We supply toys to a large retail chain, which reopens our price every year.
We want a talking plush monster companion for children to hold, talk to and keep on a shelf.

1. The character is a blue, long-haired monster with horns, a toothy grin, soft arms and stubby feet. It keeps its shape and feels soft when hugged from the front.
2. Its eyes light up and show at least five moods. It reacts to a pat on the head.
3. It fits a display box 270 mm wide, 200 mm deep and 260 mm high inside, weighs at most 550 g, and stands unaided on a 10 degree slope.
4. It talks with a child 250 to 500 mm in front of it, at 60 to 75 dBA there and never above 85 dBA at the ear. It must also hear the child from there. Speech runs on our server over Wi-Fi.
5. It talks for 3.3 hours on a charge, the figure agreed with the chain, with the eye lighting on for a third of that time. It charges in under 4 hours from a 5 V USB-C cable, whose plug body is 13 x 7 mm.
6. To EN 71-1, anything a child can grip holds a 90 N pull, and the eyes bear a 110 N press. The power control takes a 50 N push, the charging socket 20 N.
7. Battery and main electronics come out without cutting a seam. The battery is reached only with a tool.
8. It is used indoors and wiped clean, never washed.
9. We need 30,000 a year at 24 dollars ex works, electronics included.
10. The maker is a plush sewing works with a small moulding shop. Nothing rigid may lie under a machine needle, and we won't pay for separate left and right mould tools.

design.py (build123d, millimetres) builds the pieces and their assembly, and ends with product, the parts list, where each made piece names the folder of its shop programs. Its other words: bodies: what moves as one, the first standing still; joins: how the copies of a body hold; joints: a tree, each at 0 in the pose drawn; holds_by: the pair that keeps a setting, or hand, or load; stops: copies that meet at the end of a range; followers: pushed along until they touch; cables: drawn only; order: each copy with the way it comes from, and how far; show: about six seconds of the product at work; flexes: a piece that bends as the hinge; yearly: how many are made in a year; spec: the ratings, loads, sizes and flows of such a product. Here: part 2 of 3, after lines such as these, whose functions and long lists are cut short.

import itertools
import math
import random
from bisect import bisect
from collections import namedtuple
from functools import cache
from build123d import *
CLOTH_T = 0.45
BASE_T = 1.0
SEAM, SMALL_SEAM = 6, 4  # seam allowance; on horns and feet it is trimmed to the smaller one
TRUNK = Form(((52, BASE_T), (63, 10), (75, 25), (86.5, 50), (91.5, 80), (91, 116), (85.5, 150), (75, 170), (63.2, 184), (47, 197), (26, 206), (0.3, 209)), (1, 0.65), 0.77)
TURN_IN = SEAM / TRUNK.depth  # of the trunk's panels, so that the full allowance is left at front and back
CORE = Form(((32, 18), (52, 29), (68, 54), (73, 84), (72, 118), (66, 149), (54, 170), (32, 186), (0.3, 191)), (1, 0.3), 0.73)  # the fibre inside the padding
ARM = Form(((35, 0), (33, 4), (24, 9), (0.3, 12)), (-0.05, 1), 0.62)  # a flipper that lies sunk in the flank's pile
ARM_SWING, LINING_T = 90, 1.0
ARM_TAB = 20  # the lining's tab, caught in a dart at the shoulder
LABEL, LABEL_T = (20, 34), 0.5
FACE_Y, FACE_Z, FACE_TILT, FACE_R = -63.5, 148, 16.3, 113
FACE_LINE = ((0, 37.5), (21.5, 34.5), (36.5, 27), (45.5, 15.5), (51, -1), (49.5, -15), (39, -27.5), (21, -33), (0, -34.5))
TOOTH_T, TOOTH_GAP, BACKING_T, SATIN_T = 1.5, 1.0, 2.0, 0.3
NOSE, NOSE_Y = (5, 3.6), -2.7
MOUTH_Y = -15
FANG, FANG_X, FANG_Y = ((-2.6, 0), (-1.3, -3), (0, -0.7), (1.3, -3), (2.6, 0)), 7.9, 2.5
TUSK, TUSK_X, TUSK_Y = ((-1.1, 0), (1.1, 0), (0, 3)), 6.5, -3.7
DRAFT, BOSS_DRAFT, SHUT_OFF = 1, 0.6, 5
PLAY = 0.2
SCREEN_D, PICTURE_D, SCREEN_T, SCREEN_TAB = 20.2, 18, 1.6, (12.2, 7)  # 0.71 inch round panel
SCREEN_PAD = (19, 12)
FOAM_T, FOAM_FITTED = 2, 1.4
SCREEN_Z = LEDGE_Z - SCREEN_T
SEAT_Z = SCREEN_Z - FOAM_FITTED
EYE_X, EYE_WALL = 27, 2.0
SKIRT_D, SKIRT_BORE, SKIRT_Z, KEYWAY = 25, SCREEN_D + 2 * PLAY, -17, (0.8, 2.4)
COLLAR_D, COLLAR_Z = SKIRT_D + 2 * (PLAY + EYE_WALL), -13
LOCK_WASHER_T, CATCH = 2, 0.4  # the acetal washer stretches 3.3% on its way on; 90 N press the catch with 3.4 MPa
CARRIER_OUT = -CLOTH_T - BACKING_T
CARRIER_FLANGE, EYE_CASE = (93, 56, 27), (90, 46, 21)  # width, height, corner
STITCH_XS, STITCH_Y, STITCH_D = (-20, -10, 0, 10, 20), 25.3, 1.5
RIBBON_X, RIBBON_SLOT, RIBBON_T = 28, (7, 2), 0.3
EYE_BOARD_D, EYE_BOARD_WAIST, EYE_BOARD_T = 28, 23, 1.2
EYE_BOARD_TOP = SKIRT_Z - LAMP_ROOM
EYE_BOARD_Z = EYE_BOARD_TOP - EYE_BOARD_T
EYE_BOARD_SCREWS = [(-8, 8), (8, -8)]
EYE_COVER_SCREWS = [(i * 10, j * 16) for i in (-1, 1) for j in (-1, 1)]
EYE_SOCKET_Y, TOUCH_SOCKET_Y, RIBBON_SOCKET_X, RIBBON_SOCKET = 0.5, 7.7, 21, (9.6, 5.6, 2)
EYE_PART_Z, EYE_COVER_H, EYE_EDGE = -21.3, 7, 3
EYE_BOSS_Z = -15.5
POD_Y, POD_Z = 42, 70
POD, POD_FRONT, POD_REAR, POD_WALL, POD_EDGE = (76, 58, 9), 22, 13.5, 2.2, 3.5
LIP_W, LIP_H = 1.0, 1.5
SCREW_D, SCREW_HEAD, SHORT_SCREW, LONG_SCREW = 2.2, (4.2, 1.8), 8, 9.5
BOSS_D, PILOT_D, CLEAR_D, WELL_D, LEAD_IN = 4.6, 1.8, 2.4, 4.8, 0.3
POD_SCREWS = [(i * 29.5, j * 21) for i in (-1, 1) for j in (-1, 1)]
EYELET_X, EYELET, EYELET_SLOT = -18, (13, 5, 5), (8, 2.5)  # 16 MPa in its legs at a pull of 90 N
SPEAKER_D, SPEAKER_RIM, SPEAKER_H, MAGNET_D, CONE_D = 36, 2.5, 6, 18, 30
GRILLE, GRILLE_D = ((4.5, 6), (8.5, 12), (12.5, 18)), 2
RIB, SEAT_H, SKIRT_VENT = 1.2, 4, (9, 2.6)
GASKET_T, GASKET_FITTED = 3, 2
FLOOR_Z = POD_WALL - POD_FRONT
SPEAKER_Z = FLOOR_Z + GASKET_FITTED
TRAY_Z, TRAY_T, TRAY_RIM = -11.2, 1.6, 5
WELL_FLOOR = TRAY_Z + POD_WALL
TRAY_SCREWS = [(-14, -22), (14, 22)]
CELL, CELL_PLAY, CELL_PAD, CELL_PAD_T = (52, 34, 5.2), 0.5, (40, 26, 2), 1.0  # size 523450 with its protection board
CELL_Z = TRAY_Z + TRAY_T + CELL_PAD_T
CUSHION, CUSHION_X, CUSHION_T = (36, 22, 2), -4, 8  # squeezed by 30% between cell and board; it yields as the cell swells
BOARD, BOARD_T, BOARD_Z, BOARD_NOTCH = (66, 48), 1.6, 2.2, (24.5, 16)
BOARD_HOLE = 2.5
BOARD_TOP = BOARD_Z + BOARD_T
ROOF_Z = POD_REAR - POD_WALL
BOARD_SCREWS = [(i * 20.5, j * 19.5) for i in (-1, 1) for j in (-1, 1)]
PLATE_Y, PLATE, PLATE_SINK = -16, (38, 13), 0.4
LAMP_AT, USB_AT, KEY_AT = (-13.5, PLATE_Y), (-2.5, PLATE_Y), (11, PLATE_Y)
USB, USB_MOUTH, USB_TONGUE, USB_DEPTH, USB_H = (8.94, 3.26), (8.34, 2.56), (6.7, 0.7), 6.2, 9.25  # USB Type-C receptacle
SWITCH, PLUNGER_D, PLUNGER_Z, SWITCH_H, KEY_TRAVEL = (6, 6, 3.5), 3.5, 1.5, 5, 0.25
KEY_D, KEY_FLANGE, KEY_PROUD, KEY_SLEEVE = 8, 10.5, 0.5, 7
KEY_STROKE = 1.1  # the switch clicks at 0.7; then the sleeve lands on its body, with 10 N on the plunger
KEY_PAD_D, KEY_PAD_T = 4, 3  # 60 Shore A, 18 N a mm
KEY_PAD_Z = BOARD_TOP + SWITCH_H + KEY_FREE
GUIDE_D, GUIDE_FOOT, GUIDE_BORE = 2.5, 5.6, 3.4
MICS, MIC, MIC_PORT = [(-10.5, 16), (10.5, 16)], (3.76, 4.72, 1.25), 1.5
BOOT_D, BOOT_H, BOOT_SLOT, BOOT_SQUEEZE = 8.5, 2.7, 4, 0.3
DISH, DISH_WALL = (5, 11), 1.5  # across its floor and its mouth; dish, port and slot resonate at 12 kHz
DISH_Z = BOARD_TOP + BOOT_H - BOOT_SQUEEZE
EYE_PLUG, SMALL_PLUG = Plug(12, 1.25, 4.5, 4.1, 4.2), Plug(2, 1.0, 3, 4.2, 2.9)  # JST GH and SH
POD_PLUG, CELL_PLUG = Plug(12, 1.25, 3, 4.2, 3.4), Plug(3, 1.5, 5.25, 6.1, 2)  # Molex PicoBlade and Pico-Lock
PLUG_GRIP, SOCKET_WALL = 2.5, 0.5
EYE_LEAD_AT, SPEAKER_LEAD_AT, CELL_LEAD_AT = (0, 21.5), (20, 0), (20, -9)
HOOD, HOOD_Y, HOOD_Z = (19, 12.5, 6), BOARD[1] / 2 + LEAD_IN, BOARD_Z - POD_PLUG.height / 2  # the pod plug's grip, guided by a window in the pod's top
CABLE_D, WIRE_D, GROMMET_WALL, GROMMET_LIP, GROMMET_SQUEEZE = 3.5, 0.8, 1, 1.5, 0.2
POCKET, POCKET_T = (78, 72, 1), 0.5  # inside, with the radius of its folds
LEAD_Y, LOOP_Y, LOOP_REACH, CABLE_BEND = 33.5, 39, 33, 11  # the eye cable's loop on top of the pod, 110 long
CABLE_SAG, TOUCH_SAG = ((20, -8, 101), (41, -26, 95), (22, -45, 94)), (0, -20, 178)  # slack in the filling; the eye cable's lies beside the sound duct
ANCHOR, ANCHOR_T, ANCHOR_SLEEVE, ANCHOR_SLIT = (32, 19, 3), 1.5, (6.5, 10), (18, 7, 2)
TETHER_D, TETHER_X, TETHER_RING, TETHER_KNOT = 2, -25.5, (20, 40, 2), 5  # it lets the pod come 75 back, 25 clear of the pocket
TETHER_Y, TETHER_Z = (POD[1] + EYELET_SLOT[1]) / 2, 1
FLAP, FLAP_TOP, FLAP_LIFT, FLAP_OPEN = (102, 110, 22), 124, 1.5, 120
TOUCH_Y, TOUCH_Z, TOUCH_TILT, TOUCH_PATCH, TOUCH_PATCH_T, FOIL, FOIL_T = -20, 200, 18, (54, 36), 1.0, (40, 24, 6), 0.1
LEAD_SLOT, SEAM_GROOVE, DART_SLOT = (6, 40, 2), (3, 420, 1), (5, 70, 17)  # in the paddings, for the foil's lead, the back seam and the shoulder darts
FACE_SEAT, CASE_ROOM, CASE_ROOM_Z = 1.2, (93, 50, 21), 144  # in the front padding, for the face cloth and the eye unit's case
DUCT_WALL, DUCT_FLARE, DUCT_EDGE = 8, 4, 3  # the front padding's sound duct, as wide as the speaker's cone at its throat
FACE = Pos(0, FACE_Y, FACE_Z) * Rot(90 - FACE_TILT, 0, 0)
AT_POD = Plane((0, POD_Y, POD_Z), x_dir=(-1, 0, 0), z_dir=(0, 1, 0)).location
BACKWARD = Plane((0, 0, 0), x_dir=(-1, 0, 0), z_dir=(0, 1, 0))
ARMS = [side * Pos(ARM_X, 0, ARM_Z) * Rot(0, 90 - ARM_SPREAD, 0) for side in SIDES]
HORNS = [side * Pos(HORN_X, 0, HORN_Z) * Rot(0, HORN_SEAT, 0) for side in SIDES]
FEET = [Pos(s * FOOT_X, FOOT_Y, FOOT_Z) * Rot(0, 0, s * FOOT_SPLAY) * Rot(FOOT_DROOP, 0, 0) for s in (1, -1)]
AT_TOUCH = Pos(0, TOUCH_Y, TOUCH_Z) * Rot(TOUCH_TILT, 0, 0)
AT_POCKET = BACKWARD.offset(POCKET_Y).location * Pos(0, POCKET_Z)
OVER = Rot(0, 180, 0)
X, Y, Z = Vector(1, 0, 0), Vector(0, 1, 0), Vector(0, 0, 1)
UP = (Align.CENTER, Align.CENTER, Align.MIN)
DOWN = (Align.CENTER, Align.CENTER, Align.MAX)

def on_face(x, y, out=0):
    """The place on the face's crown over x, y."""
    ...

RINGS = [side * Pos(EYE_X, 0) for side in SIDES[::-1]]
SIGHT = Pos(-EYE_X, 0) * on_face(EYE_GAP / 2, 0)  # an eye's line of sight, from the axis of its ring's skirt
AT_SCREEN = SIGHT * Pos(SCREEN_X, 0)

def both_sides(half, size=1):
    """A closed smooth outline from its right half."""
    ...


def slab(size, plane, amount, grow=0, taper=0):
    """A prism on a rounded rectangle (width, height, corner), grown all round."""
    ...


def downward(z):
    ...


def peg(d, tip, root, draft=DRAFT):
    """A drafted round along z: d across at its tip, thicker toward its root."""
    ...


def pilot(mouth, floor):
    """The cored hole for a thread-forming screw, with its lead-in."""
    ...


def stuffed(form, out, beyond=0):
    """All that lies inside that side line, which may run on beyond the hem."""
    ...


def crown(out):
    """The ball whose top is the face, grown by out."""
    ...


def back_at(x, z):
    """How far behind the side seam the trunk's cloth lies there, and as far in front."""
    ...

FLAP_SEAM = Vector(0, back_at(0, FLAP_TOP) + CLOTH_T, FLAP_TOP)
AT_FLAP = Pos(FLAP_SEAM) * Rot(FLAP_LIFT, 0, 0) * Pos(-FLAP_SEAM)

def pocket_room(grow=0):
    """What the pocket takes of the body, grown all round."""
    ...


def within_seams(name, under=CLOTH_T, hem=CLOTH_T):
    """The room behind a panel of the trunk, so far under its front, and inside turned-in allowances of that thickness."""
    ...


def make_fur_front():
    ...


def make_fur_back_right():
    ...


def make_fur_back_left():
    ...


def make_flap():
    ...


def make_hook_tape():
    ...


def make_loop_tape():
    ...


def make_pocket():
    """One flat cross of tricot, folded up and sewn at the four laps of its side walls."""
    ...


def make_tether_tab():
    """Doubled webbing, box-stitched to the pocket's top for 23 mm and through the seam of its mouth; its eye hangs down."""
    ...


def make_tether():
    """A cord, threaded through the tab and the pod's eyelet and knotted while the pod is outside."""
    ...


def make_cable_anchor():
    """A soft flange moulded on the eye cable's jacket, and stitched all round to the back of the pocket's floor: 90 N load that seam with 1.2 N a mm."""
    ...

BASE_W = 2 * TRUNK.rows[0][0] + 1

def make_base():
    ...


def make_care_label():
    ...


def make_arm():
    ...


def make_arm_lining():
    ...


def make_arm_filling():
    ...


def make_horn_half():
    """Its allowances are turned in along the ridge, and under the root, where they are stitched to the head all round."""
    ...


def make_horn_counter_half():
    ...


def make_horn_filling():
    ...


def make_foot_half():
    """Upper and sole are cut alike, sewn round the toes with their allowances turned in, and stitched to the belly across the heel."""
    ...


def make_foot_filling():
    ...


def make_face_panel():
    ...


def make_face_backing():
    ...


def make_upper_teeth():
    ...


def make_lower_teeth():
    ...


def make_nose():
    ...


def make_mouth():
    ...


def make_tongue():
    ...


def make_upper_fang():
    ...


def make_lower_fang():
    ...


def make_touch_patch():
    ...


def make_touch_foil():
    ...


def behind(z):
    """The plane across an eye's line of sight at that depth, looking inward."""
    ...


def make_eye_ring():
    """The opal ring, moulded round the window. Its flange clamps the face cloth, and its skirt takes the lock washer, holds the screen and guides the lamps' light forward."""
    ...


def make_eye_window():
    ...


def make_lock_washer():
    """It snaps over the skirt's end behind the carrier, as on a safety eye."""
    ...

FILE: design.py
def make_screen_seat():
    """It stands on the board and presses the screen's pad. It fills the skirt, which then cannot shrink out of its washer, and throws the lamps' light back."""
    with BuildPart() as room:
        add(peg(SCREEN_D - 2 * RIB, EYE_BOARD_TOP, 0, -BOSS_DRAFT))
        split(bisect_by=behind(SEAT_Z - RIB))
    with BuildPart() as seat:
        add(peg(SKIRT_BORE, EYE_BOARD_TOP, 0, -BOSS_DRAFT))
        with BuildSketch(Plane.XY.offset(SKIRT_Z)), Locations((SCREEN_D / 2, 0)), GridLocations(0, SCREEN_TAB[1] + PLAY - RIB, 1, 2):  # ribs in the skirt's notch; they end with it, above the lamps
            Rectangle(2 * RIB, RIB)
        extrude(amount=-SKIRT_Z, taper=BOSS_DRAFT)
        split(bisect_by=behind(SEAT_Z))
        add([room.part, peg(SCREEN_PAD[1], 0, EYE_BOARD_TOP)], mode=Mode.SUBTRACT)
    return seat.part


def make_eye_screen():
    with BuildPart() as screen:
        with BuildSketch():
            Circle(SCREEN_D / 2)
            Rectangle(*SCREEN_TAB, align=(Align.MIN, Align.CENTER))
        extrude(amount=SCREEN_T)
    return screen.part


def washer(outer, inner, thick):
    with BuildPart() as piece:
        with BuildSketch():
            Circle(outer / 2)
            Circle(inner / 2, mode=Mode.SUBTRACT)
        extrude(amount=thick)
    return piece.part


def make_screen_pad():
    return washer(*SCREEN_PAD, FOAM_T)


def cable_notch(x, y, z, d):
    """The way out for a cable of that diameter, half in each side of a parting; it squeezes the grommet onto the cable."""
    return Solid.make_cylinder(d / 2 + GROMMET_WALL - GROMMET_SQUEEZE, SEAM, Plane((x, y - SEAM / 2, z), z_dir=(0, 1, 0)))


def eye_notches(z):
    return [cable_notch(0, -EYE_CASE[1] / 2, z, CABLE_D), cable_notch(0, EYE_CASE[1] / 2, z, WIRE_D)]


def collar_bore():
    """It guides a ring's skirt, with a key on the nose side and room for the screen's tab on the other."""
    with BuildPart() as bore:
        with BuildSketch(Plane.XY.offset(COLLAR_Z)):
            Circle(SKIRT_D / 2 + PLAY / 2)
            Rectangle(SKIRT_D / 2 + PLAY, SCREEN_TAB[1] + 4 * PLAY, align=(Align.MIN, Align.CENTER))
            with Locations((KEYWAY[0] - SKIRT_D / 2 - PLAY, 0)):
                Rectangle(SEAM, KEYWAY[1] - LEAD_IN, align=(Align.MAX, Align.CENTER), mode=Mode.SUBTRACT)
        extrude(amount=-COLLAR_Z, taper=-DRAFT)
    return bore.part


def make_eye_carrier():
    rim = Plane.XY.offset(EYE_PART_Z)
    with BuildPart() as room:
        add(slab(EYE_CASE, rim, -EYE_PART_Z, -EYE_WALL, BOSS_DRAFT))
        add(crown(CARRIER_OUT - EYE_WALL), mode=Mode.INTERSECT)
        fillet(room.faces().filter_by(GeomType.SPHERE)[0].edges(), EYE_WALL / 2)
    with BuildPart() as case:
        add(slab(EYE_CASE, rim, -EYE_PART_Z, taper=-BOSS_DRAFT))
        add(crown(CARRIER_OUT - EYE_WALL / 2), mode=Mode.INTERSECT)
        add(room.part, mode=Mode.SUBTRACT)
    with BuildPart() as bosses:
        with Locations(*EYE_COVER_SCREWS):
            add(peg(BOSS_D, EYE_BOSS_Z, 0, BOSS_DRAFT))
        with Locations(*EYE_BOARD_SCREWS):
            add(peg(BOSS_D, EYE_BOARD_TOP, 0, BOSS_DRAFT))
        add(crown(CARRIER_OUT - EYE_WALL / 2), mode=Mode.INTERSECT)
    with BuildPart() as collars:  # their rims rise through the backing, and meet the face cloth under the rings' flanges
        with Locations(*RINGS):
            add(peg(COLLAR_D, COLLAR_Z, 0, BOSS_DRAFT))
        add(crown(-CLOTH_T), mode=Mode.INTERSECT)
    with BuildPart() as carrier:
        add(slab(CARRIER_FLANGE, downward(0), FACE_R / 4))
        add(crown(CARRIER_OUT), mode=Mode.INTERSECT)
        add(crown(CARRIER_OUT - EYE_WALL), mode=Mode.SUBTRACT)
        add(case.part)
        add(bosses.part)
        add(collars.part)
        add([ring * collar_bore() for ring in RINGS], mode=Mode.SUBTRACT)
        with BuildSketch(), Locations(*itertools.product(STITCH_XS, (-STITCH_Y, STITCH_Y))):
            Circle(STITCH_D / 2)
        extrude(amount=EYE_BOARD_Z, mode=Mode.SUBTRACT)
        for spots, mouth in ((EYE_COVER_SCREWS, EYE_BOSS_Z), (EYE_BOARD_SCREWS, EYE_BOARD_TOP)):
            with Locations(*spots):
                add(pilot(mouth, CARRIER_OUT - 2 * EYE_WALL), mode=Mode.SUBTRACT)
        add(eye_notches(EYE_PART_Z), mode=Mode.SUBTRACT)
    return carrier.part


def tub(size, plane, depth, edge, less=0):
    """A drafted tub from its rim on that plane to a floor with a round edge; with less, the room inside it."""
    with BuildPart() as body:
        add(slab(size, plane, depth - less, -less, DRAFT))
        fillet(body.faces().sort_by(Axis(plane.origin, plane.z_dir))[-1].edges(), edge - less)
    return body.part


def cover_wells():
    return [Pos(x, y) * peg(WELL_D, EYE_BOSS_Z - EYE_PART_Z - EYE_WALL, -EYE_COVER_H - 1) for x, y in EYE_COVER_SCREWS]


def make_eye_cover():
    reach = EYE_BOSS_Z - EYE_PART_Z
    with BuildPart() as cover:
        add(tub(EYE_CASE, downward(0), EYE_COVER_H, EYE_EDGE))
        add(tub(EYE_CASE, downward(0), EYE_COVER_H, EYE_EDGE, EYE_WALL), mode=Mode.SUBTRACT)
        with Locations(*((x, y, reach) for x, y in EYE_COVER_SCREWS)):  # screw wells, with cups that find the carrier's bosses
            add(peg(WELL_D + 2.5 * RIB, RIB, EYE_WALL - EYE_COVER_H - reach))
            Cone(BOSS_D / 2 + PLAY, BOSS_D / 2 + PLAY + LEAD_IN, RIB, align=UP, mode=Mode.SUBTRACT)
            Cylinder(CLEAR_D / 2, EYE_WALL, align=DOWN, mode=Mode.SUBTRACT)
        add([*cover_wells(), *eye_notches(0)], mode=Mode.SUBTRACT)
    return cover.part


def make_eye_board():
    with BuildPart() as board:
        with BuildSketch():
            Rectangle(2 * EYE_X, EYE_BOARD_WAIST)
            with Locations(*RINGS):
                Circle(EYE_BOARD_D / 2)
            with GridLocations(2 * RIBBON_X, 0, 2, 1):
                SlotOverall(*RIBBON_SLOT, rotation=90, mode=Mode.SUBTRACT)
            with Locations(*EYE_BOARD_SCREWS):
                Circle(BOARD_HOLE / 2, mode=Mode.SUBTRACT)
        extrude(amount=EYE_BOARD_T)
    return board.part


def make_ribbon_socket():
    with BuildPart() as socket:
        Box(*RIBBON_SOCKET, align=UP)
        with Locations((0, -RIBBON_SOCKET[1] / 2, RIBBON_SOCKET[2] / 2)):
            Box(RIBBON_SOCKET[0] - 4, RIBBON_SOCKET[1], 2 * RIBBON_T, mode=Mode.SUBTRACT)
    return socket.part


# ================================================================ voice pod
def grille_holes():
    return [(0, 0), *((r * math.cos(math.tau * k / count), r * math.sin(math.tau * k / count)) for r, count in GRILLE for k in range(count))]


def plug_window(beyond=0):
    """In the pod's top, part in each shell; it may run on beyond the wall."""
    with BuildPart() as window:
        with BuildSketch(Plane.XZ.offset(-POD[1] / 2 - beyond)):
            for way in (1, -1):
                Trapezoid(HOOD[0] + 2 * (LEAD_IN + PLAY), HOOD[2] / 2 + way * HOOD_Z + PLAY, 90 - SHUT_OFF, rotation=90 - 90 * way, align=(Align.CENTER, Align.MIN))
        extrude(amount=beyond + POD_WALL + LEAD_IN)
    return window.part


def make_pod_front_shell():
    with BuildPart() as shell:
        with Locations((EYELET_X, POD[1] / 2)):  # eyelet for the tether
            add(slab((EYELET[0], 2 * EYELET[1], 2), downward(0), EYELET[2], taper=DRAFT))
            add(slab((EYELET_SLOT[0], 2 * EYELET_SLOT[1], 0.8), downward(0), EYELET[2], taper=-DRAFT), mode=Mode.SUBTRACT)
        add(tub(POD, downward(0), POD_FRONT, POD_EDGE))
        add(slab(POD, Plane.XY, LIP_H, LIP_W - POD_WALL, 3 * DRAFT))
        add(tub(POD, downward(0), POD_FRONT, POD_EDGE, POD_WALL), mode=Mode.SUBTRACT)
        add(slab(POD, Plane.XY, LIP_H, -POD_WALL), mode=Mode.SUBTRACT)
        with Locations((0, 0, FLOOR_Z)):  # the speaker's seat and grille
            Cone(SPEAKER_D / 2 + 1.5 * RIB, SPEAKER_D / 2 + 1.4 * RIB, SEAT_H, align=UP)
            Cone(SPEAKER_D / 2 + PLAY, SPEAKER_D / 2 + PLAY + LEAD_IN, SEAT_H, align=UP, mode=Mode.SUBTRACT)
            with Locations(*grille_holes()):
                Cylinder(GRILLE_D / 2, POD_WALL, align=DOWN, mode=Mode.SUBTRACT)
        with Locations(*POD_SCREWS, *TRAY_SCREWS):
            add(peg(BOSS_D, TRAY_Z, FLOOR_Z))
            add(pilot(TRAY_Z, FLOOR_Z), mode=Mode.SUBTRACT)
        add(plug_window(), mode=Mode.SUBTRACT)
    return shell.part


def screw_wells():
    return [Pos(x, y) * peg(WELL_D, WELL_FLOOR, POD_REAR + 1) for x, y in POD_SCREWS]


def dishes():
    return [Pos(x, y, DISH_Z + RIB) * Solid.make_cone(DISH[0] / 2, DISH[1] / 2, POD_REAR - DISH_Z - RIB) for x, y in MICS]


def make_pod_rear_shell():
    with BuildPart() as shell:
        add(tub(POD, Plane.XY, POD_REAR, POD_EDGE))
        add(tub(POD, Plane.XY, POD_REAR, POD_EDGE, POD_WALL), mode=Mode.SUBTRACT)
        add(slab(POD, Plane.XY, LIP_H + PLAY, LIP_W + PLAY - POD_WALL, 3 * DRAFT), mode=Mode.SUBTRACT)
        with Locations(*POD_SCREWS):
            add(peg(WELL_D + 2.5 * RIB, TRAY_Z, ROOF_Z))
            Cylinder(CLEAR_D / 2, -TRAY_Z, align=DOWN, mode=Mode.SUBTRACT)
        add(screw_wells(), mode=Mode.SUBTRACT)
        with Locations(*BOARD_SCREWS):
            add(peg(BOSS_D, BOARD_TOP, ROOF_Z))
            add(pilot(BOARD_TOP, ROOF_Z), mode=Mode.SUBTRACT)
        with BuildSketch(Plane.XY.offset(POD_REAR)), Locations((0, PLATE_Y)):  # the oval plate with lamp, socket and key
            SlotOverall(*PLATE)
        extrude(amount=-PLATE_SINK, mode=Mode.SUBTRACT)
        with BuildSketch(Plane.XY.offset(ROOF_Z)):
            with Locations(USB_AT):  # USB Type-C
                SlotOverall(USB[0] + 2 * LEAD_IN, USB[1] + 2 * LEAD_IN)
            for spots, d in (([KEY_AT], KEY_D + 2 * PLAY), ([LAMP_AT], GUIDE_D + PLAY)):
                with Locations(*spots):
                    Circle(d / 2)
        extrude(amount=POD_WALL, mode=Mode.SUBTRACT)
        with Locations(*((x, y, DISH_Z) for x, y in MICS)):  # dishes bring the open air down to the microphones
            Cone(DISH[0] / 2 + DISH_WALL, DISH[1] / 2 + DISH_WALL / 3, ROOF_Z - DISH_Z, align=UP)
            Cylinder(MIC_PORT / 2, RIB, align=UP, mode=Mode.SUBTRACT)
        add(dishes(), mode=Mode.SUBTRACT)
        add(plug_window(), mode=Mode.SUBTRACT)
    return shell.part


def make_cell_tray():
    """The cell's bay; its skirt clamps the speaker's rim."""
    bay, reach = (CELL[0], CELL[1], 2), SPEAKER_Z + SPEAKER_RIM - TRAY_Z
    with BuildPart() as tray:
        add(slab(bay, Plane.XY, TRAY_T + TRAY_RIM, CELL_PLAY + RIB + PLAY, DRAFT))
        with BuildSketch(), Locations(*((x, y - math.copysign(BOSS_D / 2, y)) for x, y in TRAY_SCREWS)):
            SlotCenterToCenter(BOSS_D, BOSS_D + RIB, rotation=90)
        extrude(amount=TRAY_T)
        add(slab(bay, downward(TRAY_T + TRAY_RIM), TRAY_RIM, CELL_PLAY, DRAFT), mode=Mode.SUBTRACT)
        fillet(tray.faces().sort_by_distance((0, 0, TRAY_T))[0].edges(), TRAY_T / 2)
        with Locations((CELL[0] / 2, -CELL_LEAD_AT[1])):  # the way out for the cell's leads
            add(slab((SEAM, SEAM, LEAD_IN), downward(TRAY_T + TRAY_RIM), TRAY_RIM / 2, taper=SHUT_OFF), mode=Mode.SUBTRACT)
        add(peg(SPEAKER_D - 2 * PLAY, reach, 0))
        add(peg(SPEAKER_D - 3 * RIB, 0, reach), mode=Mode.SUBTRACT)
        with Locations(*TRAY_SCREWS):
            Cylinder(CLEAR_D / 2, TRAY_T, align=UP, mode=Mode.SUBTRACT)
        for plane in (Plane.YZ, Plane.XZ):  # vents give the cone the whole pod's air behind it, and let its lead out
            with BuildSketch(plane), Locations((0, reach)):
                Trapezoid(*SKIRT_VENT, 90 - SHUT_OFF, align=(Align.CENTER, Align.MIN))
            extrude(amount=SPEAKER_D, both=True, mode=Mode.SUBTRACT)
    return tray.part


def make_speaker():
    with BuildPart() as speaker:
        with BuildSketch(Plane.XZ):
            Polygon((0, RIB), (CONE_D / 2, 0), (SPEAKER_D / 2, 0), (SPEAKER_D / 2, SPEAKER_RIM), (CONE_D / 2, SPEAKER_RIM),
                    (MAGNET_D / 2, SPEAKER_RIM + 0.5), (MAGNET_D / 2, SPEAKER_H), (0, SPEAKER_H), align=None)
        revolve(axis=Axis.Z)
    return speaker.part


def make_speaker_gasket():
    return washer(SPEAKER_D, CONE_D - 1, GASKET_T)


def make_cell():
    with BuildPart() as cell:
        Box(*CELL, align=UP)
        fillet(cell.edges(), 1.5)
    return cell.part


def make_cell_pad():
    return slab(CELL_PAD, Plane.XY, CELL_PAD_T)


def make_cell_cushion():
    return slab(CUSHION, Plane.XY, CUSHION_T)


def make_main_board():
    with BuildPart() as board:
        with BuildSketch() as outline:
            Rectangle(BOARD[0], 2 * BOARD_NOTCH[1])
            Rectangle(2 * BOARD_NOTCH[0], BOARD[1])
            fillet(outline.vertices(), 1.5)
            with Locations(*BOARD_SCREWS):
                Circle(BOARD_HOLE / 2, mode=Mode.SUBTRACT)
        extrude(amount=BOARD_T)
    return board.part


def make_usb_socket():
    with BuildPart() as socket:
        with BuildSketch():
            SlotOverall(*USB)
        extrude(amount=USB_H)
        with BuildSketch(Plane.XY.offset(USB_H)):
            SlotOverall(*USB_MOUTH)
            Rectangle(*USB_TONGUE, mode=Mode.SUBTRACT)
        extrude(amount=-USB_DEPTH, mode=Mode.SUBTRACT)
    return socket.part

def make_switch():
    with BuildPart() as switch:
        Box(*SWITCH, align=UP)
        with Locations((0, 0, PLUNGER_Z - KEY_TRAVEL)):
            Cylinder(PLUNGER_D / 2 + 0.05, SWITCH_H, align=UP, mode=Mode.SUBTRACT)
    return switch.part


def make_switch_plunger():
    with BuildPart() as plunger:
        Cylinder(PLUNGER_D / 2, SWITCH_H - PLUNGER_Z, align=UP)
    return plunger.part


def make_key_cap():
    """From the face of its flange that stops on the shell. Inward, its sleeve stops on the switch's body."""
    top, foot, ceiling = POD_WALL + KEY_PROUD, BOARD_TOP + SWITCH[2] + KEY_STROKE - ROOF_Z, KEY_PAD_Z + KEY_PAD_T - ROOF_Z
    with BuildPart() as cap:
        with BuildSketch(Plane.XZ):
            Polygon((0, ceiling), ((KEY_PAD_D - PLAY) / 2, ceiling), (KEY_PAD_D / 2 + LEAD_IN, foot), (KEY_SLEEVE / 2, foot), (KEY_SLEEVE / 2 + 0.05, -RIB), (KEY_FLANGE / 2, -RIB),
                    (KEY_FLANGE / 2, 0), (KEY_D / 2, 0), (KEY_D / 2 - 0.03, top), (0, top), align=None)
        revolve(axis=Axis.Z)
        fillet(cap.edges().sort_by(Axis.Z)[-1], 2 * LEAD_IN)
    return cap.part


def make_key_pad():
    """It is pressed into the cap, works the plunger, and takes up the overtravel."""
    with BuildPart() as pad:
        Cylinder(KEY_PAD_D / 2, KEY_PAD_T, align=UP)
    return pad.part


def make_lamp_guide():
    """It stands over the charge lamp, shut in between board and shell."""
    height = ROOF_Z - BOARD_TOP - PLAY
    with BuildPart() as guide:
        add(peg(GUIDE_FOOT, height, 0))
        add(peg(GUIDE_D, height + POD_WALL - PLATE_SINK, height))
        add(peg(GUIDE_BORE, height - RIB, 0), mode=Mode.SUBTRACT)
        chamfer(guide.edges().sort_by(Axis.Z)[-1], LEAD_IN)
    return guide.part


def make_microphone():
    with BuildPart() as microphone:
        Box(*MIC, align=UP)
        with Locations((0, MIC[1] / 4, MIC[2])):
            Hole(MIC_PORT / 4, MIC[2] / 2)
    return microphone.part


def make_microphone_boot():
    """It grips the microphone, and seals on its lid round the sound hole."""
    with BuildPart() as boot:
        Cylinder(BOOT_D / 2, BOOT_H, align=UP)
        Box(MIC[0] - PLAY / 2, MIC[1] - PLAY / 2, MIC[2], align=UP, mode=Mode.SUBTRACT)
        with BuildSketch():
            SlotOverall(BOOT_SLOT, MIC_PORT, rotation=90)
        extrude(amount=BOOT_H, mode=Mode.SUBTRACT)
    return boot.part


def plug_width(kind):
    return (kind.pins - 1) * kind.pitch + kind.ends


def lead_socket(kind):
    """A side-entry socket, its mouth toward +y."""
    with BuildPart() as socket:
        Box(plug_width(kind), kind.depth, kind.height, align=UP)
        add(lead_plug(kind), mode=Mode.SUBTRACT)
    return socket.part


def lead_plug(kind):
    """The plug as it sits in that socket, keyed by two bevelled corners."""
    with BuildPart() as plug:
        with Locations((0, 2 * SOCKET_WALL - kind.depth / 2, SOCKET_WALL)):
            Box(plug_width(kind) - 2 * SOCKET_WALL, kind.depth + PLUG_GRIP - 2 * SOCKET_WALL, kind.height - 2 * SOCKET_WALL, align=(Align.CENTER, Align.MIN, Align.MIN))
        chamfer(plug.edges().filter_by(Axis.Y).group_by(Axis.Z)[0], SOCKET_WALL)
    return plug.part


def make_eye_socket():
    return lead_socket(EYE_PLUG)


def make_eye_plug():
    return lead_plug(EYE_PLUG)


def make_pod_socket():
    return lead_socket(POD_PLUG)


def make_pod_plug():
    """It holds by friction, so a pull on the cable draws it out at about 15 N and leaves the cable dead."""
    with BuildPart() as plug:
        with Locations((0, HOOD_Y - EYE_LEAD_AT[1], POD_PLUG.height / 2)):
            Box(*HOOD, align=(Align.CENTER, Align.MIN, Align.CENTER))
        chamfer(plug.edges(), 2 * LEAD_IN)
        add(lead_plug(POD_PLUG))
    return plug.part


def make_cell_socket():
    return lead_socket(CELL_PLUG)


def make_cell_plug():
    return lead_plug(CELL_PLUG)


def make_small_socket():
    return lead_socket(SMALL_PLUG)


def make_small_plug():
    return lead_plug(SMALL_PLUG)


def strain_relief(d):
    with BuildPart() as relief:
        Cylinder(d / 2 + GROMMET_WALL, EYE_WALL + PLAY)
        with Locations(*((0, 0, way * (EYE_WALL + PLAY + GROMMET_LIP) / 2) for way in (1, -1))):
            Cylinder(d / 2 + GROMMET_WALL + GROMMET_LIP, GROMMET_LIP)
        Hole(d / 2)
    return relief.part


def make_grommet():
    return strain_relief(CABLE_D)


def make_small_grommet():
    return strain_relief(WIRE_D)


def tapping_screw(length):
    r, head = SCREW_D / 2, SCREW_HEAD[0] / 2
    with BuildPart() as screw:
        with BuildSketch(Plane.XZ):
            Polygon((0, -length), (0.2, -length), (r, 0.8 * SCREW_D - length), (r, 0), (head, 0), (head, 1), (2 * head / 3, SCREW_HEAD[1]), (0, SCREW_HEAD[1]), align=None)
        revolve(axis=Axis.Z)
        with BuildSketch(Plane.XY.offset(SCREW_HEAD[1])), PolarLocations(0, 2, angular_range=180):
            Rectangle(SCREW_D, 0.5)
        extrude(amount=-1, mode=Mode.SUBTRACT)
    return screw.part


def make_short_screw():
    return tapping_screw(SHORT_SCREW)


def make_long_screw():
    return tapping_screw(LONG_SCREW)


# ================================================================ leads, padding and filling
AT_POD_SOCKET = AT_POD * Pos(*EYE_LEAD_AT, BOARD_Z) * OVER
AT_EYE_SOCKET = FACE * Pos(0, EYE_SOCKET_Y, EYE_BOARD_Z) * Rot(0, 0, 180) * OVER
SMALL_SOCKETS = [AT_POD * Pos(*SPEAKER_LEAD_AT, BOARD_Z) * Rot(0, 0, -90) * OVER, FACE * Pos(0, TOUCH_SOCKET_Y, EYE_BOARD_Z) * OVER]
AT_CELL_SOCKET = AT_POD * Pos(*CELL_LEAD_AT, BOARD_Z) * Rot(0, 0, -90) * OVER
RIBBON_SOCKETS = [FACE * ring * Pos(RIBBON_SOCKET_X - EYE_X, 0, EYE_BOARD_Z) * Rot(0, 0, 90) * OVER for ring in RINGS]
AT_GROMMET, AT_SMALL_GROMMET = (FACE * Pos(0, way * (EYE_CASE[1] - EYE_WALL) / 2, EYE_PART_Z) * Rot(90, 0, 0) for way in (-1, 1))
AT_ANCHOR = AT_POD * Pos(0, LEAD_Y, -POD_FRONT - POCKET_T)


def via(place, point, way):
    """A point of a lead and its direction there, from the coordinates of a place."""
    plane = Plane(place)
    return plane.from_local_coords(Vector(point)), (plane.from_local_coords(Vector(way)) - plane.origin).normalized()


def at_plug(place, kind, pin=0, way=Y):
    return via(place, (pin * kind.pitch, kind.depth / 2 + PLUG_GRIP, kind.height / 2), way)


POCKET_LOOP = [((HOOD[0] / 2, LEAD_Y, 0), X), ((LOOP_REACH - CABLE_BEND, LEAD_Y, 0), X), ((LOOP_REACH, LEAD_Y, CABLE_BEND), Z),
               ((LOOP_REACH - CABLE_BEND, (LEAD_Y + LOOP_Y) / 2, 2 * CABLE_BEND), -X + Y / 6), ((CABLE_BEND, LOOP_Y - 1, 2 * CABLE_BEND), -X + Y / 6), ((0, LOOP_Y, CABLE_BEND), -Z), ((0, LOOP_Y, 0), -Z)]
EYE_CABLE = [*(via(AT_POD * Pos(0, 0, HOOD_Z), point, way) for point, way in POCKET_LOOP), *(via(AT_ANCHOR, (0, 0, z), -Z) for z in (0, -ANCHOR_SLEEVE[1])),
             *zip(map(Vector, CABLE_SAG), (X, -Y, -X)), *(via(AT_GROMMET, (0, 0, z), -Z) for z in (SEAM, -SEAM)), at_plug(AT_EYE_SOCKET, EYE_PLUG, way=-Y)]
TOUCH_LEAD = [at_plug(SMALL_SOCKETS[1], SMALL_PLUG), *(via(AT_SMALL_GROMMET, (0, 0, z), -Z) for z in (SEAM / 2, -SEAM / 2)),
              (Vector(TOUCH_SAG), Y), via(AT_TOUCH, (0, 0, -FOIL_T), Z)]  # soldered to the foil, and tacked to its patch
# Speaker and cell leads lie in loops, long enough to be plugged while the shells are apart.
VENT_Z, LOOP_X = SPEAKER_Z + SPEAKER_RIM + SKIRT_VENT[1] / 2, POD[0] / 2 - 2 * POD_WALL
SPEAKER_LEADS = [[at_plug(SMALL_SOCKETS[0], SMALL_PLUG, pin), via(AT_POD, (LOOP_X - SEAM / 2, pin, CELL_Z), -Z),
                  via(AT_POD, (SPEAKER_D / 3, pin - SPEAKER_D / 2 - SEAM, VENT_Z), -X),
                  *(via(AT_POD, (pin, -d / 2, VENT_Z), Y) for d in (SPEAKER_D, MAGNET_D))] for pin in (-0.5, 0.5)]
CELL_LEADS = [[at_plug(AT_CELL_SOCKET, CELL_PLUG, pin), via(AT_POD, (LOOP_X, CELL_LEAD_AT[1] + pin, CELL_Z), -Z), via(AT_POD, (LOOP_X, 0, SPEAKER_Z + pin), Y),
               via(AT_POD, (LOOP_X, -CELL_LEAD_AT[1] - pin, TRAY_Z), Z), via(AT_POD, (CELL[0] / 2, -CELL_LEAD_AT[1] - pin, CELL_Z + CELL[2] - 1.5), -X)] for pin in (-1, 0, 1)]
# Each ribbon is folded back under its screen, and runs through the screen's seat and the board.
RIBBONS = [[via(FACE * ring * AT_SCREEN, (RIBBON_X - EYE_X, 0, SCREEN_Z), -Z), via(FACE * ring, (RIBBON_X - EYE_X, 0, EYE_BOARD_Z), -Z),
            *(via(socket, (0, y, RIBBON_SOCKET[2] / 2), Y) for y in (-RIBBON_SOCKET[1] / 2, 0))] for ring, socket in zip(RINGS, RIBBON_SOCKETS)]


def lead_slot():
    return slab(LEAD_SLOT, Plane((0, 0, TOUCH_Z), x_dir=X, z_dir=-Y), LEAD_SLOT[0] / 2 - TOUCH_Y, taper=3 * DRAFT)


def dart_slots():
    with BuildPart() as slot:
        with BuildSketch(Plane.XZ), Locations((LINING_T / 2 - ARM.rows[0][0], -DART_SLOT[2])):
            Rectangle(*DART_SLOT[:2], align=(Align.CENTER, Align.MIN))
        extrude(amount=ARM_TAB / 2 + LINING_T, both=True, taper=SHUT_OFF)
    return [at * slot.part for at in ARMS]


def sound_duct(grow=0):
    """The cone on the speaker's axis, from the pocket's floor out through the belly, grown all round."""
    return AT_POD * peg(CONE_D + 2 * grow, -POD_FRONT - POCKET_T, -POD_Y - back_at(0, POD_Z) - SEAM, DUCT_FLARE)


def duct_rims(part):
    """The front edge of each of the sound duct's cones."""
    cones = part.faces().filter_by(GeomType.CONE).filter_by(lambda cone: cone.bounding_box().min.Z < POD_Z)
    return [edge for cone in cones for edge in cone.edges().filter_by(GeomType.BSPLINE)]


def make_front_padding():
    """Soft polyurethane foam keeps the egg's shape, and seats the eye unit, which would sink into loose fibre and pucker the face.
    Its duct leads the voice through the filling to the belly's fur; a skin of in-mould paint seals the bore, whose open cells would swallow the treble."""
    with BuildPart() as seat:
        extrude(FACE * Pos(0, 0, -SEAM) * both_sides(FACE_LINE, FACE_SEAT), amount=FACE_R / 3, dir=Y, both=True)
        add(FACE * crown(CARRIER_OUT - EYE_WALL), mode=Mode.SUBTRACT)
    with BuildPart() as padding:
        add(within_seams("front"))
        split(bisect_by=Plane(AT_TOUCH).offset(-FOIL_T), keep=Keep.BOTTOM)
        add([seat.part, stuffed(CORE, 0)], mode=Mode.SUBTRACT)
        add(slab(CASE_ROOM, Plane((0, FACE_Y, CASE_ROOM_Z), x_dir=X, z_dir=Y), -FACE_Y * 3 / 4, taper=-DRAFT), mode=Mode.SUBTRACT)
        add([lead_slot(), *dart_slots()], mode=Mode.SUBTRACT)
        add(sound_duct(DUCT_WALL) & stuffed(TRUNK, -TURN_IN))
        add(sound_duct(), mode=Mode.SUBTRACT)
        fillet(duct_rims(padding), DUCT_EDGE)
    return padding.part


def make_back_padding():
    """It carries the pocket with the pod; a groove takes the back seam's allowances."""
    with BuildPart() as groove:
        add(slab(SEAM_GROOVE, BACKWARD, 2 * POD_Y, taper=-DRAFT))
        add(stuffed(TRUNK, -TURN_IN - PLAY, SEAM), mode=Mode.SUBTRACT)
    with BuildPart() as padding:
        add(within_seams("backs"))
        add([pocket_room(CLOTH_T), *dart_slots()], mode=Mode.SUBTRACT)
        add([groove.part, stuffed(CORE, 0)], mode=Mode.SUBTRACT)
    return padding.part


def make_body_filling():
    """Loose fibre, blown in between the paddings, as it settles round pocket, sound duct and eye unit."""
    with BuildPart() as filling:
        add(stuffed(CORE, 0))
        add(sound_duct(DUCT_WALL), mode=Mode.SUBTRACT)
        fillet(duct_rims(filling), DUCT_EDGE)
        add(FACE * slab(EYE_CASE, downward(0), EYE_COVER_H - EYE_PART_Z, GROMMET_LIP + PLAY), mode=Mode.SUBTRACT)
        add(AT_ANCHOR * slab(ANCHOR, Plane.XY.offset(-ANCHOR_SLEEVE[1]), ANCHOR_SLEEVE[1] + PLAY), mode=Mode.SUBTRACT)
        add(pocket_room(), mode=Mode.SUBTRACT)
    return filling.part


# ================================================================ assembly
if __name__ == "__main__":
    arm, arm_lining, arm_filling = make_arm(), make_arm_lining(), make_arm_filling()
    horn_half, horn_counter_half, horn_filling = make_horn_half(), make_horn_counter_half(), make_horn_filling()
    foot_half, foot_filling = make_foot_half(), make_foot_filling()
    upper_fang, lower_fang = make_upper_fang(), make_lower_fang()
    eye_ring, eye_window, eye_screen, screen_pad = make_eye_ring(), make_eye_window(), make_eye_screen(), make_screen_pad()
    lock_washer, screen_seat, microphone = make_lock_washer(), make_screen_seat(), make_microphone()
    small_socket, small_plug, ribbon_socket = make_small_socket(), make_small_plug(), make_ribbon_socket()
    boot, short_screw, long_screw = make_microphone_boot(), make_short_screw(), make_long_screw()
    at_mouth = FACE * on_face(0, MOUTH_Y)
    squeezed = (FOAM_FITTED - FOAM_T) / 2  # foam and rubber are drawn at their free sizes
    assembly = Compound(children=[
        Pos() * make_base(),  # Base-1
        Pos() * make_fur_front(),  # Fur front-1
        Pos() * make_fur_back_right(),  # Fur back right-1
        Pos() * make_fur_back_left(),  # Fur back left-1
        Pos() * make_body_filling(),  # Body filling-1
        Pos() * make_front_padding(),  # Front padding-1
        Pos() * make_back_padding(),  # Back padding-1
        AT_POCKET * make_pocket(),  # Pocket-1
        Pos() * make_hook_tape(),  # Hook tape-1
        AT_FLAP * make_flap(),  # Flap-1
        AT_FLAP * make_loop_tape(),  # Loop tape-1
        Pos(0, BASE_W / 2 * TRUNK.depth + LABEL[1] / 2 - 2 * SEAM, BASE_T - LABEL_T) * make_care_label(),  # Care label-1
        AT_TOUCH * make_touch_patch(),  # Touch patch-1
        AT_TOUCH * Pos(0, 0, -FOIL_T) * make_touch_foil(),  # Touch foil-1
        *[at * arm for at in ARMS],  # Arm
        *[at * Pos(0, 0, -LINING_T) * arm_lining for at in ARMS],  # Arm lining
        *[at * arm_filling for at in ARMS],  # Arm filling
        *[at * horn_half for at in HORNS],  # Horn half
        *[at * horn_counter_half for at in HORNS],  # Horn counter half
        *[at * horn_filling for at in HORNS],  # Horn filling
        *[at * foot_half for at in FEET],  # Foot half
        *[at * OVER * foot_half for at in FEET],  # Foot half
        *[at * foot_filling for at in FEET],  # Foot filling
        FACE * make_face_panel(),  # Face panel-1
        FACE * make_face_backing(),  # Face backing-1
        FACE * make_upper_teeth(),  # Upper teeth-1
        FACE * make_lower_teeth(),  # Lower teeth-1
        FACE * on_face(0, NOSE_Y) * make_nose(),  # Nose-1
        at_mouth * make_mouth(),  # Mouth-1
        at_mouth * Pos(0, 0, SATIN_T) * make_tongue(),  # Tongue-1
        *[at_mouth * on_face(s * FANG_X, 0, SATIN_T) * Pos(0, FANG_Y) * upper_fang for s in (-1, 1)],  # Upper fang
        *[at_mouth * on_face(s * TUSK_X, 0, SATIN_T) * Pos(0, TUSK_Y) * lower_fang for s in (-1, 1)],  # Lower fang
        FACE * make_eye_carrier(),  # Eye carrier-1
        *[FACE * ring * eye_ring for ring in RINGS],  # Eye ring
        *[FACE * ring * SIGHT * eye_window for ring in RINGS],  # Eye window
        *[FACE * ring * AT_SCREEN * Pos(0, 0, SCREEN_Z) * eye_screen for ring in RINGS],  # Eye screen
        *[FACE * ring * AT_SCREEN * Pos(0, 0, SEAT_Z + squeezed) * screen_pad for ring in RINGS],  # Screen pad
        *[FACE * ring * screen_seat for ring in RINGS],  # Screen seat
        *[FACE * ring * Pos(0, 0, COLLAR_Z - LOCK_WASHER_T) * lock_washer for ring in RINGS],  # Lock washer
        FACE * Pos(0, 0, EYE_BOARD_Z) * make_eye_board(),  # Eye board-1
        *[at * ribbon_socket for at in RIBBON_SOCKETS],  # Ribbon socket
        FACE * Pos(0, 0, EYE_PART_Z) * make_eye_cover(),  # Eye cover-1
        *[FACE * Pos(x, y, EYE_BOARD_Z) * OVER * short_screw for x, y in EYE_BOARD_SCREWS],  # Short screw
        *[FACE * Pos(x, y, EYE_BOSS_Z - EYE_WALL) * OVER * short_screw for x, y in EYE_COVER_SCREWS],  # Short screw
        AT_POD * make_pod_front_shell(),  # Pod front shell-1
        AT_POD * make_pod_rear_shell(),  # Pod rear shell-1
        AT_POD * Pos(0, 0, FLOOR_Z + (GASKET_FITTED - GASKET_T) / 2) * make_speaker_gasket(),  # Speaker gasket-1
        AT_POD * Pos(0, 0, SPEAKER_Z) * make_speaker(),  # Speaker-1
        AT_POD * Pos(0, 0, TRAY_Z) * make_cell_tray(),  # Cell tray-1
        *[AT_POD * Pos(x, y, TRAY_Z + TRAY_T) * short_screw for x, y in TRAY_SCREWS],  # Short screw
        AT_POD * Pos(0, 0, TRAY_Z + TRAY_T) * make_cell_pad(),  # Cell pad-1
        AT_POD * Pos(0, 0, CELL_Z) * make_cell(),  # Cell-1
        AT_POD * Pos(CUSHION_X, 0, (CELL_Z + CELL[2] + BOARD_Z - CUSHION_T) / 2) * make_cell_cushion(),  # Cell cushion-1
        AT_POD * Pos(0, 0, BOARD_Z) * make_main_board(),  # Main board-1
        *[AT_POD * Pos(x, y, BOARD_Z) * OVER * short_screw for x, y in BOARD_SCREWS],  # Short screw
        AT_POD * Pos(*USB_AT, BOARD_TOP) * make_usb_socket(),  # USB socket-1
        AT_POD * Pos(*KEY_AT, BOARD_TOP) * make_switch(),  # Switch-1
        AT_POD * Pos(*KEY_AT, BOARD_TOP + PLUNGER_Z) * make_switch_plunger(),  # Switch plunger-1
        AT_POD * Pos(*KEY_AT, ROOF_Z) * make_key_cap(),  # Key cap-1
        AT_POD * Pos(*KEY_AT, KEY_PAD_Z) * make_key_pad(),  # Key pad-1
        AT_POD * Pos(*LAMP_AT, BOARD_TOP) * make_lamp_guide(),  # Lamp guide-1
        *[AT_POD * Pos(x, y, BOARD_TOP) * microphone for x, y in MICS],  # Microphone
        *[AT_POD * Pos(x, y, BOARD_TOP - BOOT_SQUEEZE / 2) * boot for x, y in MICS],  # Microphone boot
        AT_POD_SOCKET * make_pod_socket(),  # Pod socket-1
        AT_POD_SOCKET * make_pod_plug(),  # Pod plug-1
        AT_ANCHOR * make_cable_anchor(),  # Cable anchor-1
        AT_EYE_SOCKET * make_eye_socket(),  # Eye socket-1
        AT_EYE_SOCKET * make_eye_plug(),  # Eye plug-1
        *[at * small_socket for at in SMALL_SOCKETS],  # Small socket
        *[at * small_plug for at in SMALL_SOCKETS],  # Small plug
        AT_CELL_SOCKET * make_cell_socket(),  # Cell socket-1
        AT_CELL_SOCKET * make_cell_plug(),  # Cell plug-1
        AT_GROMMET * make_grommet(),  # Grommet-1
        AT_SMALL_GROMMET * make_small_grommet(),  # Small grommet-1
        *[AT_POD * Pos(x, y, WELL_FLOOR) * long_screw for x, y in POD_SCREWS],  # Long screw
        Pos() * make_tether_tab(),  # Tether tab-1
        AT_POD * Pos(TETHER_X, TETHER_Y, TETHER_Z) * Rot(-90, 0, 180) * make_tether(),  # Tether-1
    ])

FUR, PLUSH, FOIL_CLOTH = "#22a9e2 fabric", "#0f6fb4 fabric", "#057f9c metallic paint"
FORWARD, REARWARD = Plane(FACE).z_dir, -Plane(FACE).z_dir
ARM_NAMES, THREAD = ("right arm", "left arm"), "polyester embroidery thread 120D/2"
BACKS = ["Fur back right-1", "Fur back left-1"]


def made(name, material, finish, **more):
    return {name: {"folder": name.lower().replace(" ", "_"), "material": material, "finish": finish, **more}}


def bought(name, what, material, finish, grams, **more):
    return {name: {"bought": what, "material": material, "finish": finish, "grams": grams, **more}}


def put(*copies, way=None, travel=30, **more):
    return {"put": list(copies), **({} if way is None else {"from": way, "travel": travel}), **more}


def screws(first, last):
    return [f"Short screw-{k}" for k in range(first, last + 1)]


def cable(lead, d, finish):
    return {"d": d, "finish": finish, "through": [["body", point, way] for point, way in lead]}


product = {
    "name": "AI talking plush monster",
    "yearly": 30000,
    "pieces": {
        **made("Base", "fabric", FUR),
        **made("Fur front", "fabric", FUR),
        **made("Fur back right", "fabric", FUR),
        **made("Fur back left", "fabric", FUR),
        **made("Flap", "fabric", FUR),
        **made("Arm", "fabric", FUR),
        **made("Arm lining", "fabric", FUR),
        **made("Horn half", "fabric", FOIL_CLOTH),
        **made("Horn counter half", "fabric", FOIL_CLOTH),
        **made("Foot half", "fabric", PLUSH),
        **made("Front padding", "foam", "white foam"),
        **made("Back padding", "foam", "white foam"),
        **made("Pocket", "fabric", "white fabric"),
        **made("Care label", "fabric", "white fabric"),
        **made("Touch patch", "felt", "white felt"),
        **made("Touch foil", "copper", "copper"),
        **made("Face panel", "fabric", "#d6c3be fabric"),
        **made("Face backing", "felt", "white felt"),
        **made("Upper teeth", "felt", "#1280c4 felt"),
        **made("Lower teeth", "felt", "#1280c4 felt"),
        **made("Eye ring", "PC", "#f2fdff plastic"),  # an opal light-guide grade
        **made("Eye window", "PC", "#101014 clear"),
        **made("Screen pad", "foam", "black foam"),
        **made("Screen seat", "ABS", "white plastic"),
        **made("Lock washer", "acetal (POM)", "white plastic"),
        **made("Eye carrier", "ABS", "white plastic"),
        **made("Eye cover", "ABS", "white plastic"),
        **made("Eye board", "FR4", "FR4"),
        **made("Pod front shell", "ABS", "white plastic"),
        **made("Pod rear shell", "ABS", "white plastic"),
        **made("Cell tray", "ABS", "white plastic"),
        **made("Key cap", "ABS", "#22a9e2 plastic"),
        **made("Key pad", "silicone", "grey rubber"),
        **made("Lamp guide", "PC", "clear"),
        **made("Microphone boot", "silicone", "grey rubber"),
        **made("Speaker gasket", "foam", "black foam"),
        **made("Cell pad", "foam", "black foam"),
        **made("Cell cushion", "foam", "black foam"),
        **made("Main board", "FR4", "FR4"),
        **bought("Body filling", "polyester fibrefill, 55 g", "felt", "white felt", 55),
        **bought("Arm filling", "polyester fibrefill, 0.9 g", "felt", "white felt", 0.9),
        **bought("Horn filling", "polyester fibrefill, 0.4 g", "felt", "white felt", 0.4),
        **bought("Foot filling", "polyester fibrefill, 0.7 g", "felt", "white felt", 0.7),
        **bought("Hook tape", "sew-on hook tape 10 mm", "fabric", PLUSH, 0.3),
        **bought("Loop tape", "sew-on loop tape 10 mm", "fabric", PLUSH, 0.3),
        **bought("Nose", f"{THREAD}, red", "fabric", "#d8404e fabric", 0.01),
        **bought("Mouth", f"{THREAD}, black", "fabric", "#141214 fabric", 0.05),
        **bought("Tongue", f"{THREAD}, pink", "fabric", "#dc6a92 fabric", 0.02),
        **bought("Upper fang", f"{THREAD}, white", "fabric", "white fabric", 0.005),
        **bought("Lower fang", f"{THREAD}, white", "fabric", "white fabric", 0.002),
        **bought("Tether", "braided polyester cord 2 mm", "fabric", "white fabric", 0.4),
        **bought("Tether tab", "polyester webbing 15 mm", "fabric", "white fabric", 0.5),
        **bought("Eye screen", "round colour LCD 0.71 inch 160 x 160 GC9D01, 3.3 V 0.1 W, with 10-way ribbon", "glass", "#08080c plastic", 1.5),
        **bought("Speaker", "loudspeaker 36 x 6, 4 ohm 3 W", "mild steel S235", "black plastic", 11),
        **bought("Cell", "lithium polymer cell 523450, 3.7 V 1000 mAh, with protection board and thermistor", "aluminium 1050-H14", "aluminium", 19),
        **bought("USB socket", "USB Type-C socket, vertical, USB4115-03-C", "stainless steel 304", "stainless steel", 1),
        **bought("Switch", "tact switch 6 x 6 x 5, 2.6 N, PTS645", "PA6", "black plastic", 0.25),
        **bought("Switch plunger", "tact switch 6 x 6 x 5, 2.6 N, PTS645", "PA6", "black plastic", 0.05),
        **bought("Ribbon socket", "FPC socket 10-way 0.5 mm, FH12-10S", "PA6", "beige plastic", 0.2),
        **bought("Microphone", "digital MEMS microphone, top port, MP45DT02", "FR4", "black plastic", 0.05),
        **bought("Eye socket", "JST GH socket 12-way, SM12B-GHS-TB", "PA6", "beige plastic", 0.4),
        **bought("Eye plug", "JST GH latching plug 12-way, GHR-12V-S", "PA6", "white plastic", 0.2),
        **bought("Pod socket", "Molex PicoBlade socket 12-way, 53261-1271", "PA6", "beige plastic", 0.4),
        **bought("Pod plug", "Molex PicoBlade plug 12-way, 51021-1200, with the cable's moulded angle hood", "PVC", "black plastic", 2),
        **bought("Cable anchor", "sew-in strain relief, moulded on the 3.5 mm cable", "TPU", "black rubber", 1.3),
        **bought("Cell socket", "Molex Pico-Lock socket 3-way 3 A, 504050-0391", "PA6", "black plastic", 0.2),
        **bought("Cell plug", "Molex Pico-Lock latching plug 3-way 3 A, 504051-0301", "PA6", "black plastic", 0.1),
        **bought("Small socket", "JST SH socket 2-way, SM02B-SRSS-TB", "PA6", "beige plastic", 0.1),
        **bought("Small plug", "JST SH plug 2-way, SHR-02V-S", "PA6", "white plastic", 0.05),
        **bought("Grommet", "split strain-relief grommet, 3.5 mm cable, 5.5 mm neck", "rubber", "black rubber", 0.2),
        **bought("Small grommet", "split strain-relief grommet, 0.8 mm lead, 2.8 mm neck", "rubber", "black rubber", 0.1),
        "Short screw": {"bought": f"TAPPING {SCREW_D}x{SHORT_SCREW}"},
        "Long screw": {"bought": f"TAPPING {SCREW_D}x{LONG_SCREW}"},
    },
    "bodies": {"body": ["Base-1"], "flap": ["Flap-1", "Loop tape-1"], "key": ["Key cap-1", "Key pad-1"], "plunger": ["Switch plunger-1"],
               **{name: [f"Arm-{k}", f"Arm lining-{k}", f"Arm filling-{k}"] for k, name in enumerate(ARM_NAMES, 1)}},

    "joins": [
        *([a, b, "sew"] for a, b in itertools.combinations(["Base-1", "Fur front-1", *BACKS], 2)),
        *([a, b, "sew"] for a in ("Pocket-1", "Hook tape-1", "Flap-1") for b in BACKS),
        ["Loop tape-1", "Flap-1", "sew"], ["Care label-1", "Base-1", "sew"], ["Touch foil-1", "Touch patch-1", "glue"],
        *([f"{a}-{k}", f"{b}-{k}", "sew"] for k in (1, 2) for a, b in (("Arm", "Arm lining"), ("Horn half", "Horn counter half"))),
        *([a, "Fur front-1", "sew"] for a in ("Arm lining-1", "Arm lining-2", "Horn half-1", "Horn counter half-2", "Upper teeth-1", "Lower teeth-1", "Touch patch-1", "Foot half-1", "Foot half-2")),
        ["Horn counter half-1", BACKS[0], "sew"], ["Horn half-2", BACKS[1], "sew"],
        ["Foot half-1", "Foot half-3", "sew"], ["Foot half-2", "Foot half-4", "sew"],
        *([a, "Face panel-1", "sew"] for a in ("Upper teeth-1", "Lower teeth-1", "Nose-1", "Mouth-1")),
        *([a, "Mouth-1", "sew"] for a in ("Tongue-1", "Upper fang-1", "Upper fang-2", "Lower fang-1", "Lower fang-2")),
        ["Face backing-1", "Face panel-1", "sew"], ["Face backing-1", "Eye carrier-1", "sew"],
        *([f"{a}-{k}", f"{b}-{k}", how] for k in (1, 2) for a, b, how in (
            ("Eye ring", "Eye window", "overmould"), ("Lock washer", "Eye ring", "snap"), ("Screen pad", "Screen seat", "glue"), ("Microphone boot", "Microphone", "press"))),
        *([a, "Eye board-1", "solder"] for a in ("Ribbon socket-1", "Ribbon socket-2", "Eye socket-1", "Small socket-2")),
        *([a, "Main board-1", "solder"] for a in ("USB socket-1", "Switch-1", "Microphone-1", "Microphone-2", "Pod socket-1", "Cell socket-1", "Small socket-1")),
        *([f"{kind} plug-{k}", f"{kind} socket-{k}", "press"] for kind, k in (("Eye", 1), ("Pod", 1), ("Small", 1), ("Small", 2), ("Cell", 1))),  # contacts grip, and the eye and cell plugs latch
        ["Key pad-1", "Key cap-1", "press"],
        ["Cell pad-1", "Cell tray-1", "glue"], ["Cell-1", "Cell pad-1", "glue"], ["Cell cushion-1", "Cell-1", "glue"],  # self-adhesive foam
        ["Front padding-1", "Pocket-1", "glue"],  # water-based contact adhesive on the sound duct's rim only: it keeps the duct on the grille, and the fibre out
        ["Cable anchor-1", "Pocket-1", "sew"], ["Tether tab-1", BACKS[0], "sew"], ["Tether tab-1", "Pocket-1", "sew"],
        ["Tether-1", "Tether tab-1", "tie"], ["Tether-1", "Pod front shell-1", "tie"],
    ],
    "joints": [  # the toy has no driven axis: a hand lifts arms and flap and presses the key
        *({"name": name, "type": "hinge", "on": "body", "moves": name, "at": via(at, (-ARM.rows[0][0], 0, 0), Z)[0], "axis": way, "range": [0, ARM_SWING],
           "flexes": f"Arm lining-{k}", "holds_by": "hand"} for k, (name, at, way) in enumerate(zip(ARM_NAMES, ARMS, (-Y, Y)), 1)),
        {"name": "flap", "type": "hinge", "on": "body", "moves": "flap", "at": FLAP_SEAM, "axis": X, "range": [0, FLAP_OPEN], "flexes": "Flap-1", "holds_by": "hand"},
        *({"name": name, "type": "slide", "on": "body", "moves": name, "at": via(AT_POD, (*KEY_AT, z), Z)[0], "axis": -Y, "range": [0, stroke]}
          for name, z, stroke in (("key", ROOF_Z, KEY_STROKE), ("plunger", BOARD_TOP + SWITCH[2], KEY_TRAVEL))),
    ],
    "followers": [{"joint": "plunger", "between": ["Switch plunger-1", "Key pad-1"], "toward": -1}],
    "stops": [
        *({"joint": name, "at": 0, "between": [f"Arm lining-{k + 1}", BACKS[k]]} for k, name in enumerate(ARM_NAMES)),
        {"joint": "flap", "at": 0, "between": ["Loop tape-1", "Hook tape-1"]},
        {"joint": "key", "at": 0, "between": ["Key cap-1", "Pod rear shell-1"]},
        {"joint": "key", "at": KEY_STROKE, "between": ["Key cap-1", "Switch-1"]},
        {"joint": "plunger", "at": KEY_TRAVEL, "between": ["Switch plunger-1", "Switch-1"]},
    ],
    # Rails: VBUS, 5 V 1.5 A from the USB socket through fuse F1; VBAT, 3.7 V 2 A from the cell through fuse F2, which U2 charges with 360 mA; VSYS, the higher of the two;
    # +5V, 0.8 A from the boost U8, of which the eyes take 0.2 A through the switch Q2 and fuse F3; +3V3, 1 A from the buck U3 on +5V. The key and the processor's hold line switch all three on.
    # At the peak of 1.6 A a cell of 3.4 V leaves 2.8 V on VSYS, and U4 works down to 2.5 V, U8 to 2 V. There are no motors, brakes, encoders or stop button.
    # Speaker: U4 on VSYS, two leads. Cell: plus, thermistor and minus. Microphones and accelerometer are on the main board.
    # Eye board: +5V and U1's serial bus by the twelve-core eye cable. There Q1 dims the ring lamps and Q2 the backlights, a ribbon reaches each screen,
    # and one lead runs from the touch chip to the foil.
    "cables": [
        cable(EYE_CABLE, CABLE_D, "black rubber"),
        cable(TOUCH_LEAD, WIRE_D, "blue plastic"),
        *(cable(lead, WIRE_D, f"{colour} plastic") for lead, colour in zip(SPEAKER_LEADS, ("red", "black"))),
        *(cable(lead, WIRE_D, f"{colour} plastic") for lead, colour in zip(CELL_LEADS, ("red", "yellow", "black"))),
        *(cable(lead, RIBBON_T, "orange plastic") for lead in RIBBONS),
    ],
    "order": [
        {"group": "main board", "steps": [
            put("Main board-1"), put("USB socket-1", "Microphone-1", "Microphone-2", way=Y), put("Switch-1", "Switch plunger-1", way=Y),
            put("Pod socket-1", "Cell socket-1", "Small socket-1", way=-Y), put("Microphone boot-1", "Microphone boot-2", way=Y)]},
        {"group": "key", "steps": [put("Key cap-1"), put("Key pad-1", way=-Y)]},
        {"group": "pod rear", "steps": [
            put("Pod rear shell-1"), put("@key", way=-Y), put("Lamp guide-1", way=-Y),
            put("@main board", way=-Y), put(*screws(9, 12), way=-Y), put("Cell plug-1", "Small plug-1", way=-X, travel=6)]},
        {"group": "pod", "steps": [
            put("Pod front shell-1"), put("Speaker gasket-1", way=Y), put("Speaker-1", way=Y), put("Cell tray-1", way=Y), put(*screws(7, 8), way=Y),
            put("Cell pad-1", way=Y), put("Cell-1", way=Y), put("Cell cushion-1", way=Y), put("@pod rear", way=Y),
            put(*(f"Long screw-{k}" for k in range(1, 5)), way=Y), put("Pod plug-1", way=Z)]},
        {"group": "eye board", "steps": [
            put("Eye board-1"), put("Ribbon socket-1", "Ribbon socket-2", "Eye socket-1", "Small socket-2", way=REARWARD),
            put("Eye plug-1", way=-Plane(FACE).y_dir), put("Small plug-2", way=Plane(FACE).y_dir)]},
        {"group": "face cloth", "steps": [
            put("Face panel-1"), *(put(field, in_place="threaded") for field in ("Nose-1", "Mouth-1", "Tongue-1", "Upper fang-1", "Upper fang-2", "Lower fang-1", "Lower fang-2")),
            put("Face backing-1", way=REARWARD), put("Upper teeth-1", way=FORWARD), put("Lower teeth-1", way=FORWARD)]},
        *({"group": f"eye {k}", "steps": [put(f"Eye window-{k}"), put(f"Eye ring-{k}", way=FORWARD)]} for k in (1, 2)),
        *({"group": f"seat {k}", "steps": [put(f"Screen seat-{k}"), put(f"Screen pad-{k}", way=FORWARD)]} for k in (1, 2)),
        *({"group": f"arm {k}", "steps": [
            put(f"Arm-{k}"), put(f"Arm filling-{k}", way=-Plane(at).z_dir), put(f"Arm lining-{k}", way=-Plane(at).z_dir)]} for k, at in enumerate(ARMS, 1)),
        *({"group": f"horn {k}", "steps": [
            put(f"Horn half-{k}"), put(f"Horn filling-{k}", way=way), put(f"Horn counter half-{k}", way=way)]} for k, way in enumerate((Y, -Y), 1)),
        *({"group": f"foot {k}", "steps": [
            put(f"Foot half-{k}"), put(f"Foot filling-{k}", way=-Plane(at).z_dir), put(f"Foot half-{k + 2}", way=-Plane(at).z_dir)]} for k, at in enumerate(FEET, 1)),
        {"group": "pocket", "steps": [put("Pocket-1"), put("Tether tab-1", way=Y), put("Cable anchor-1", way=-Y)]},
        {"group": "back", "steps": [
            put(BACKS[0]), put(BACKS[1], way=-X), put("@pocket", way=-Y, travel=90), put("Hook tape-1", way=Y), put("Back padding-1", way=-Y, travel=90)]},
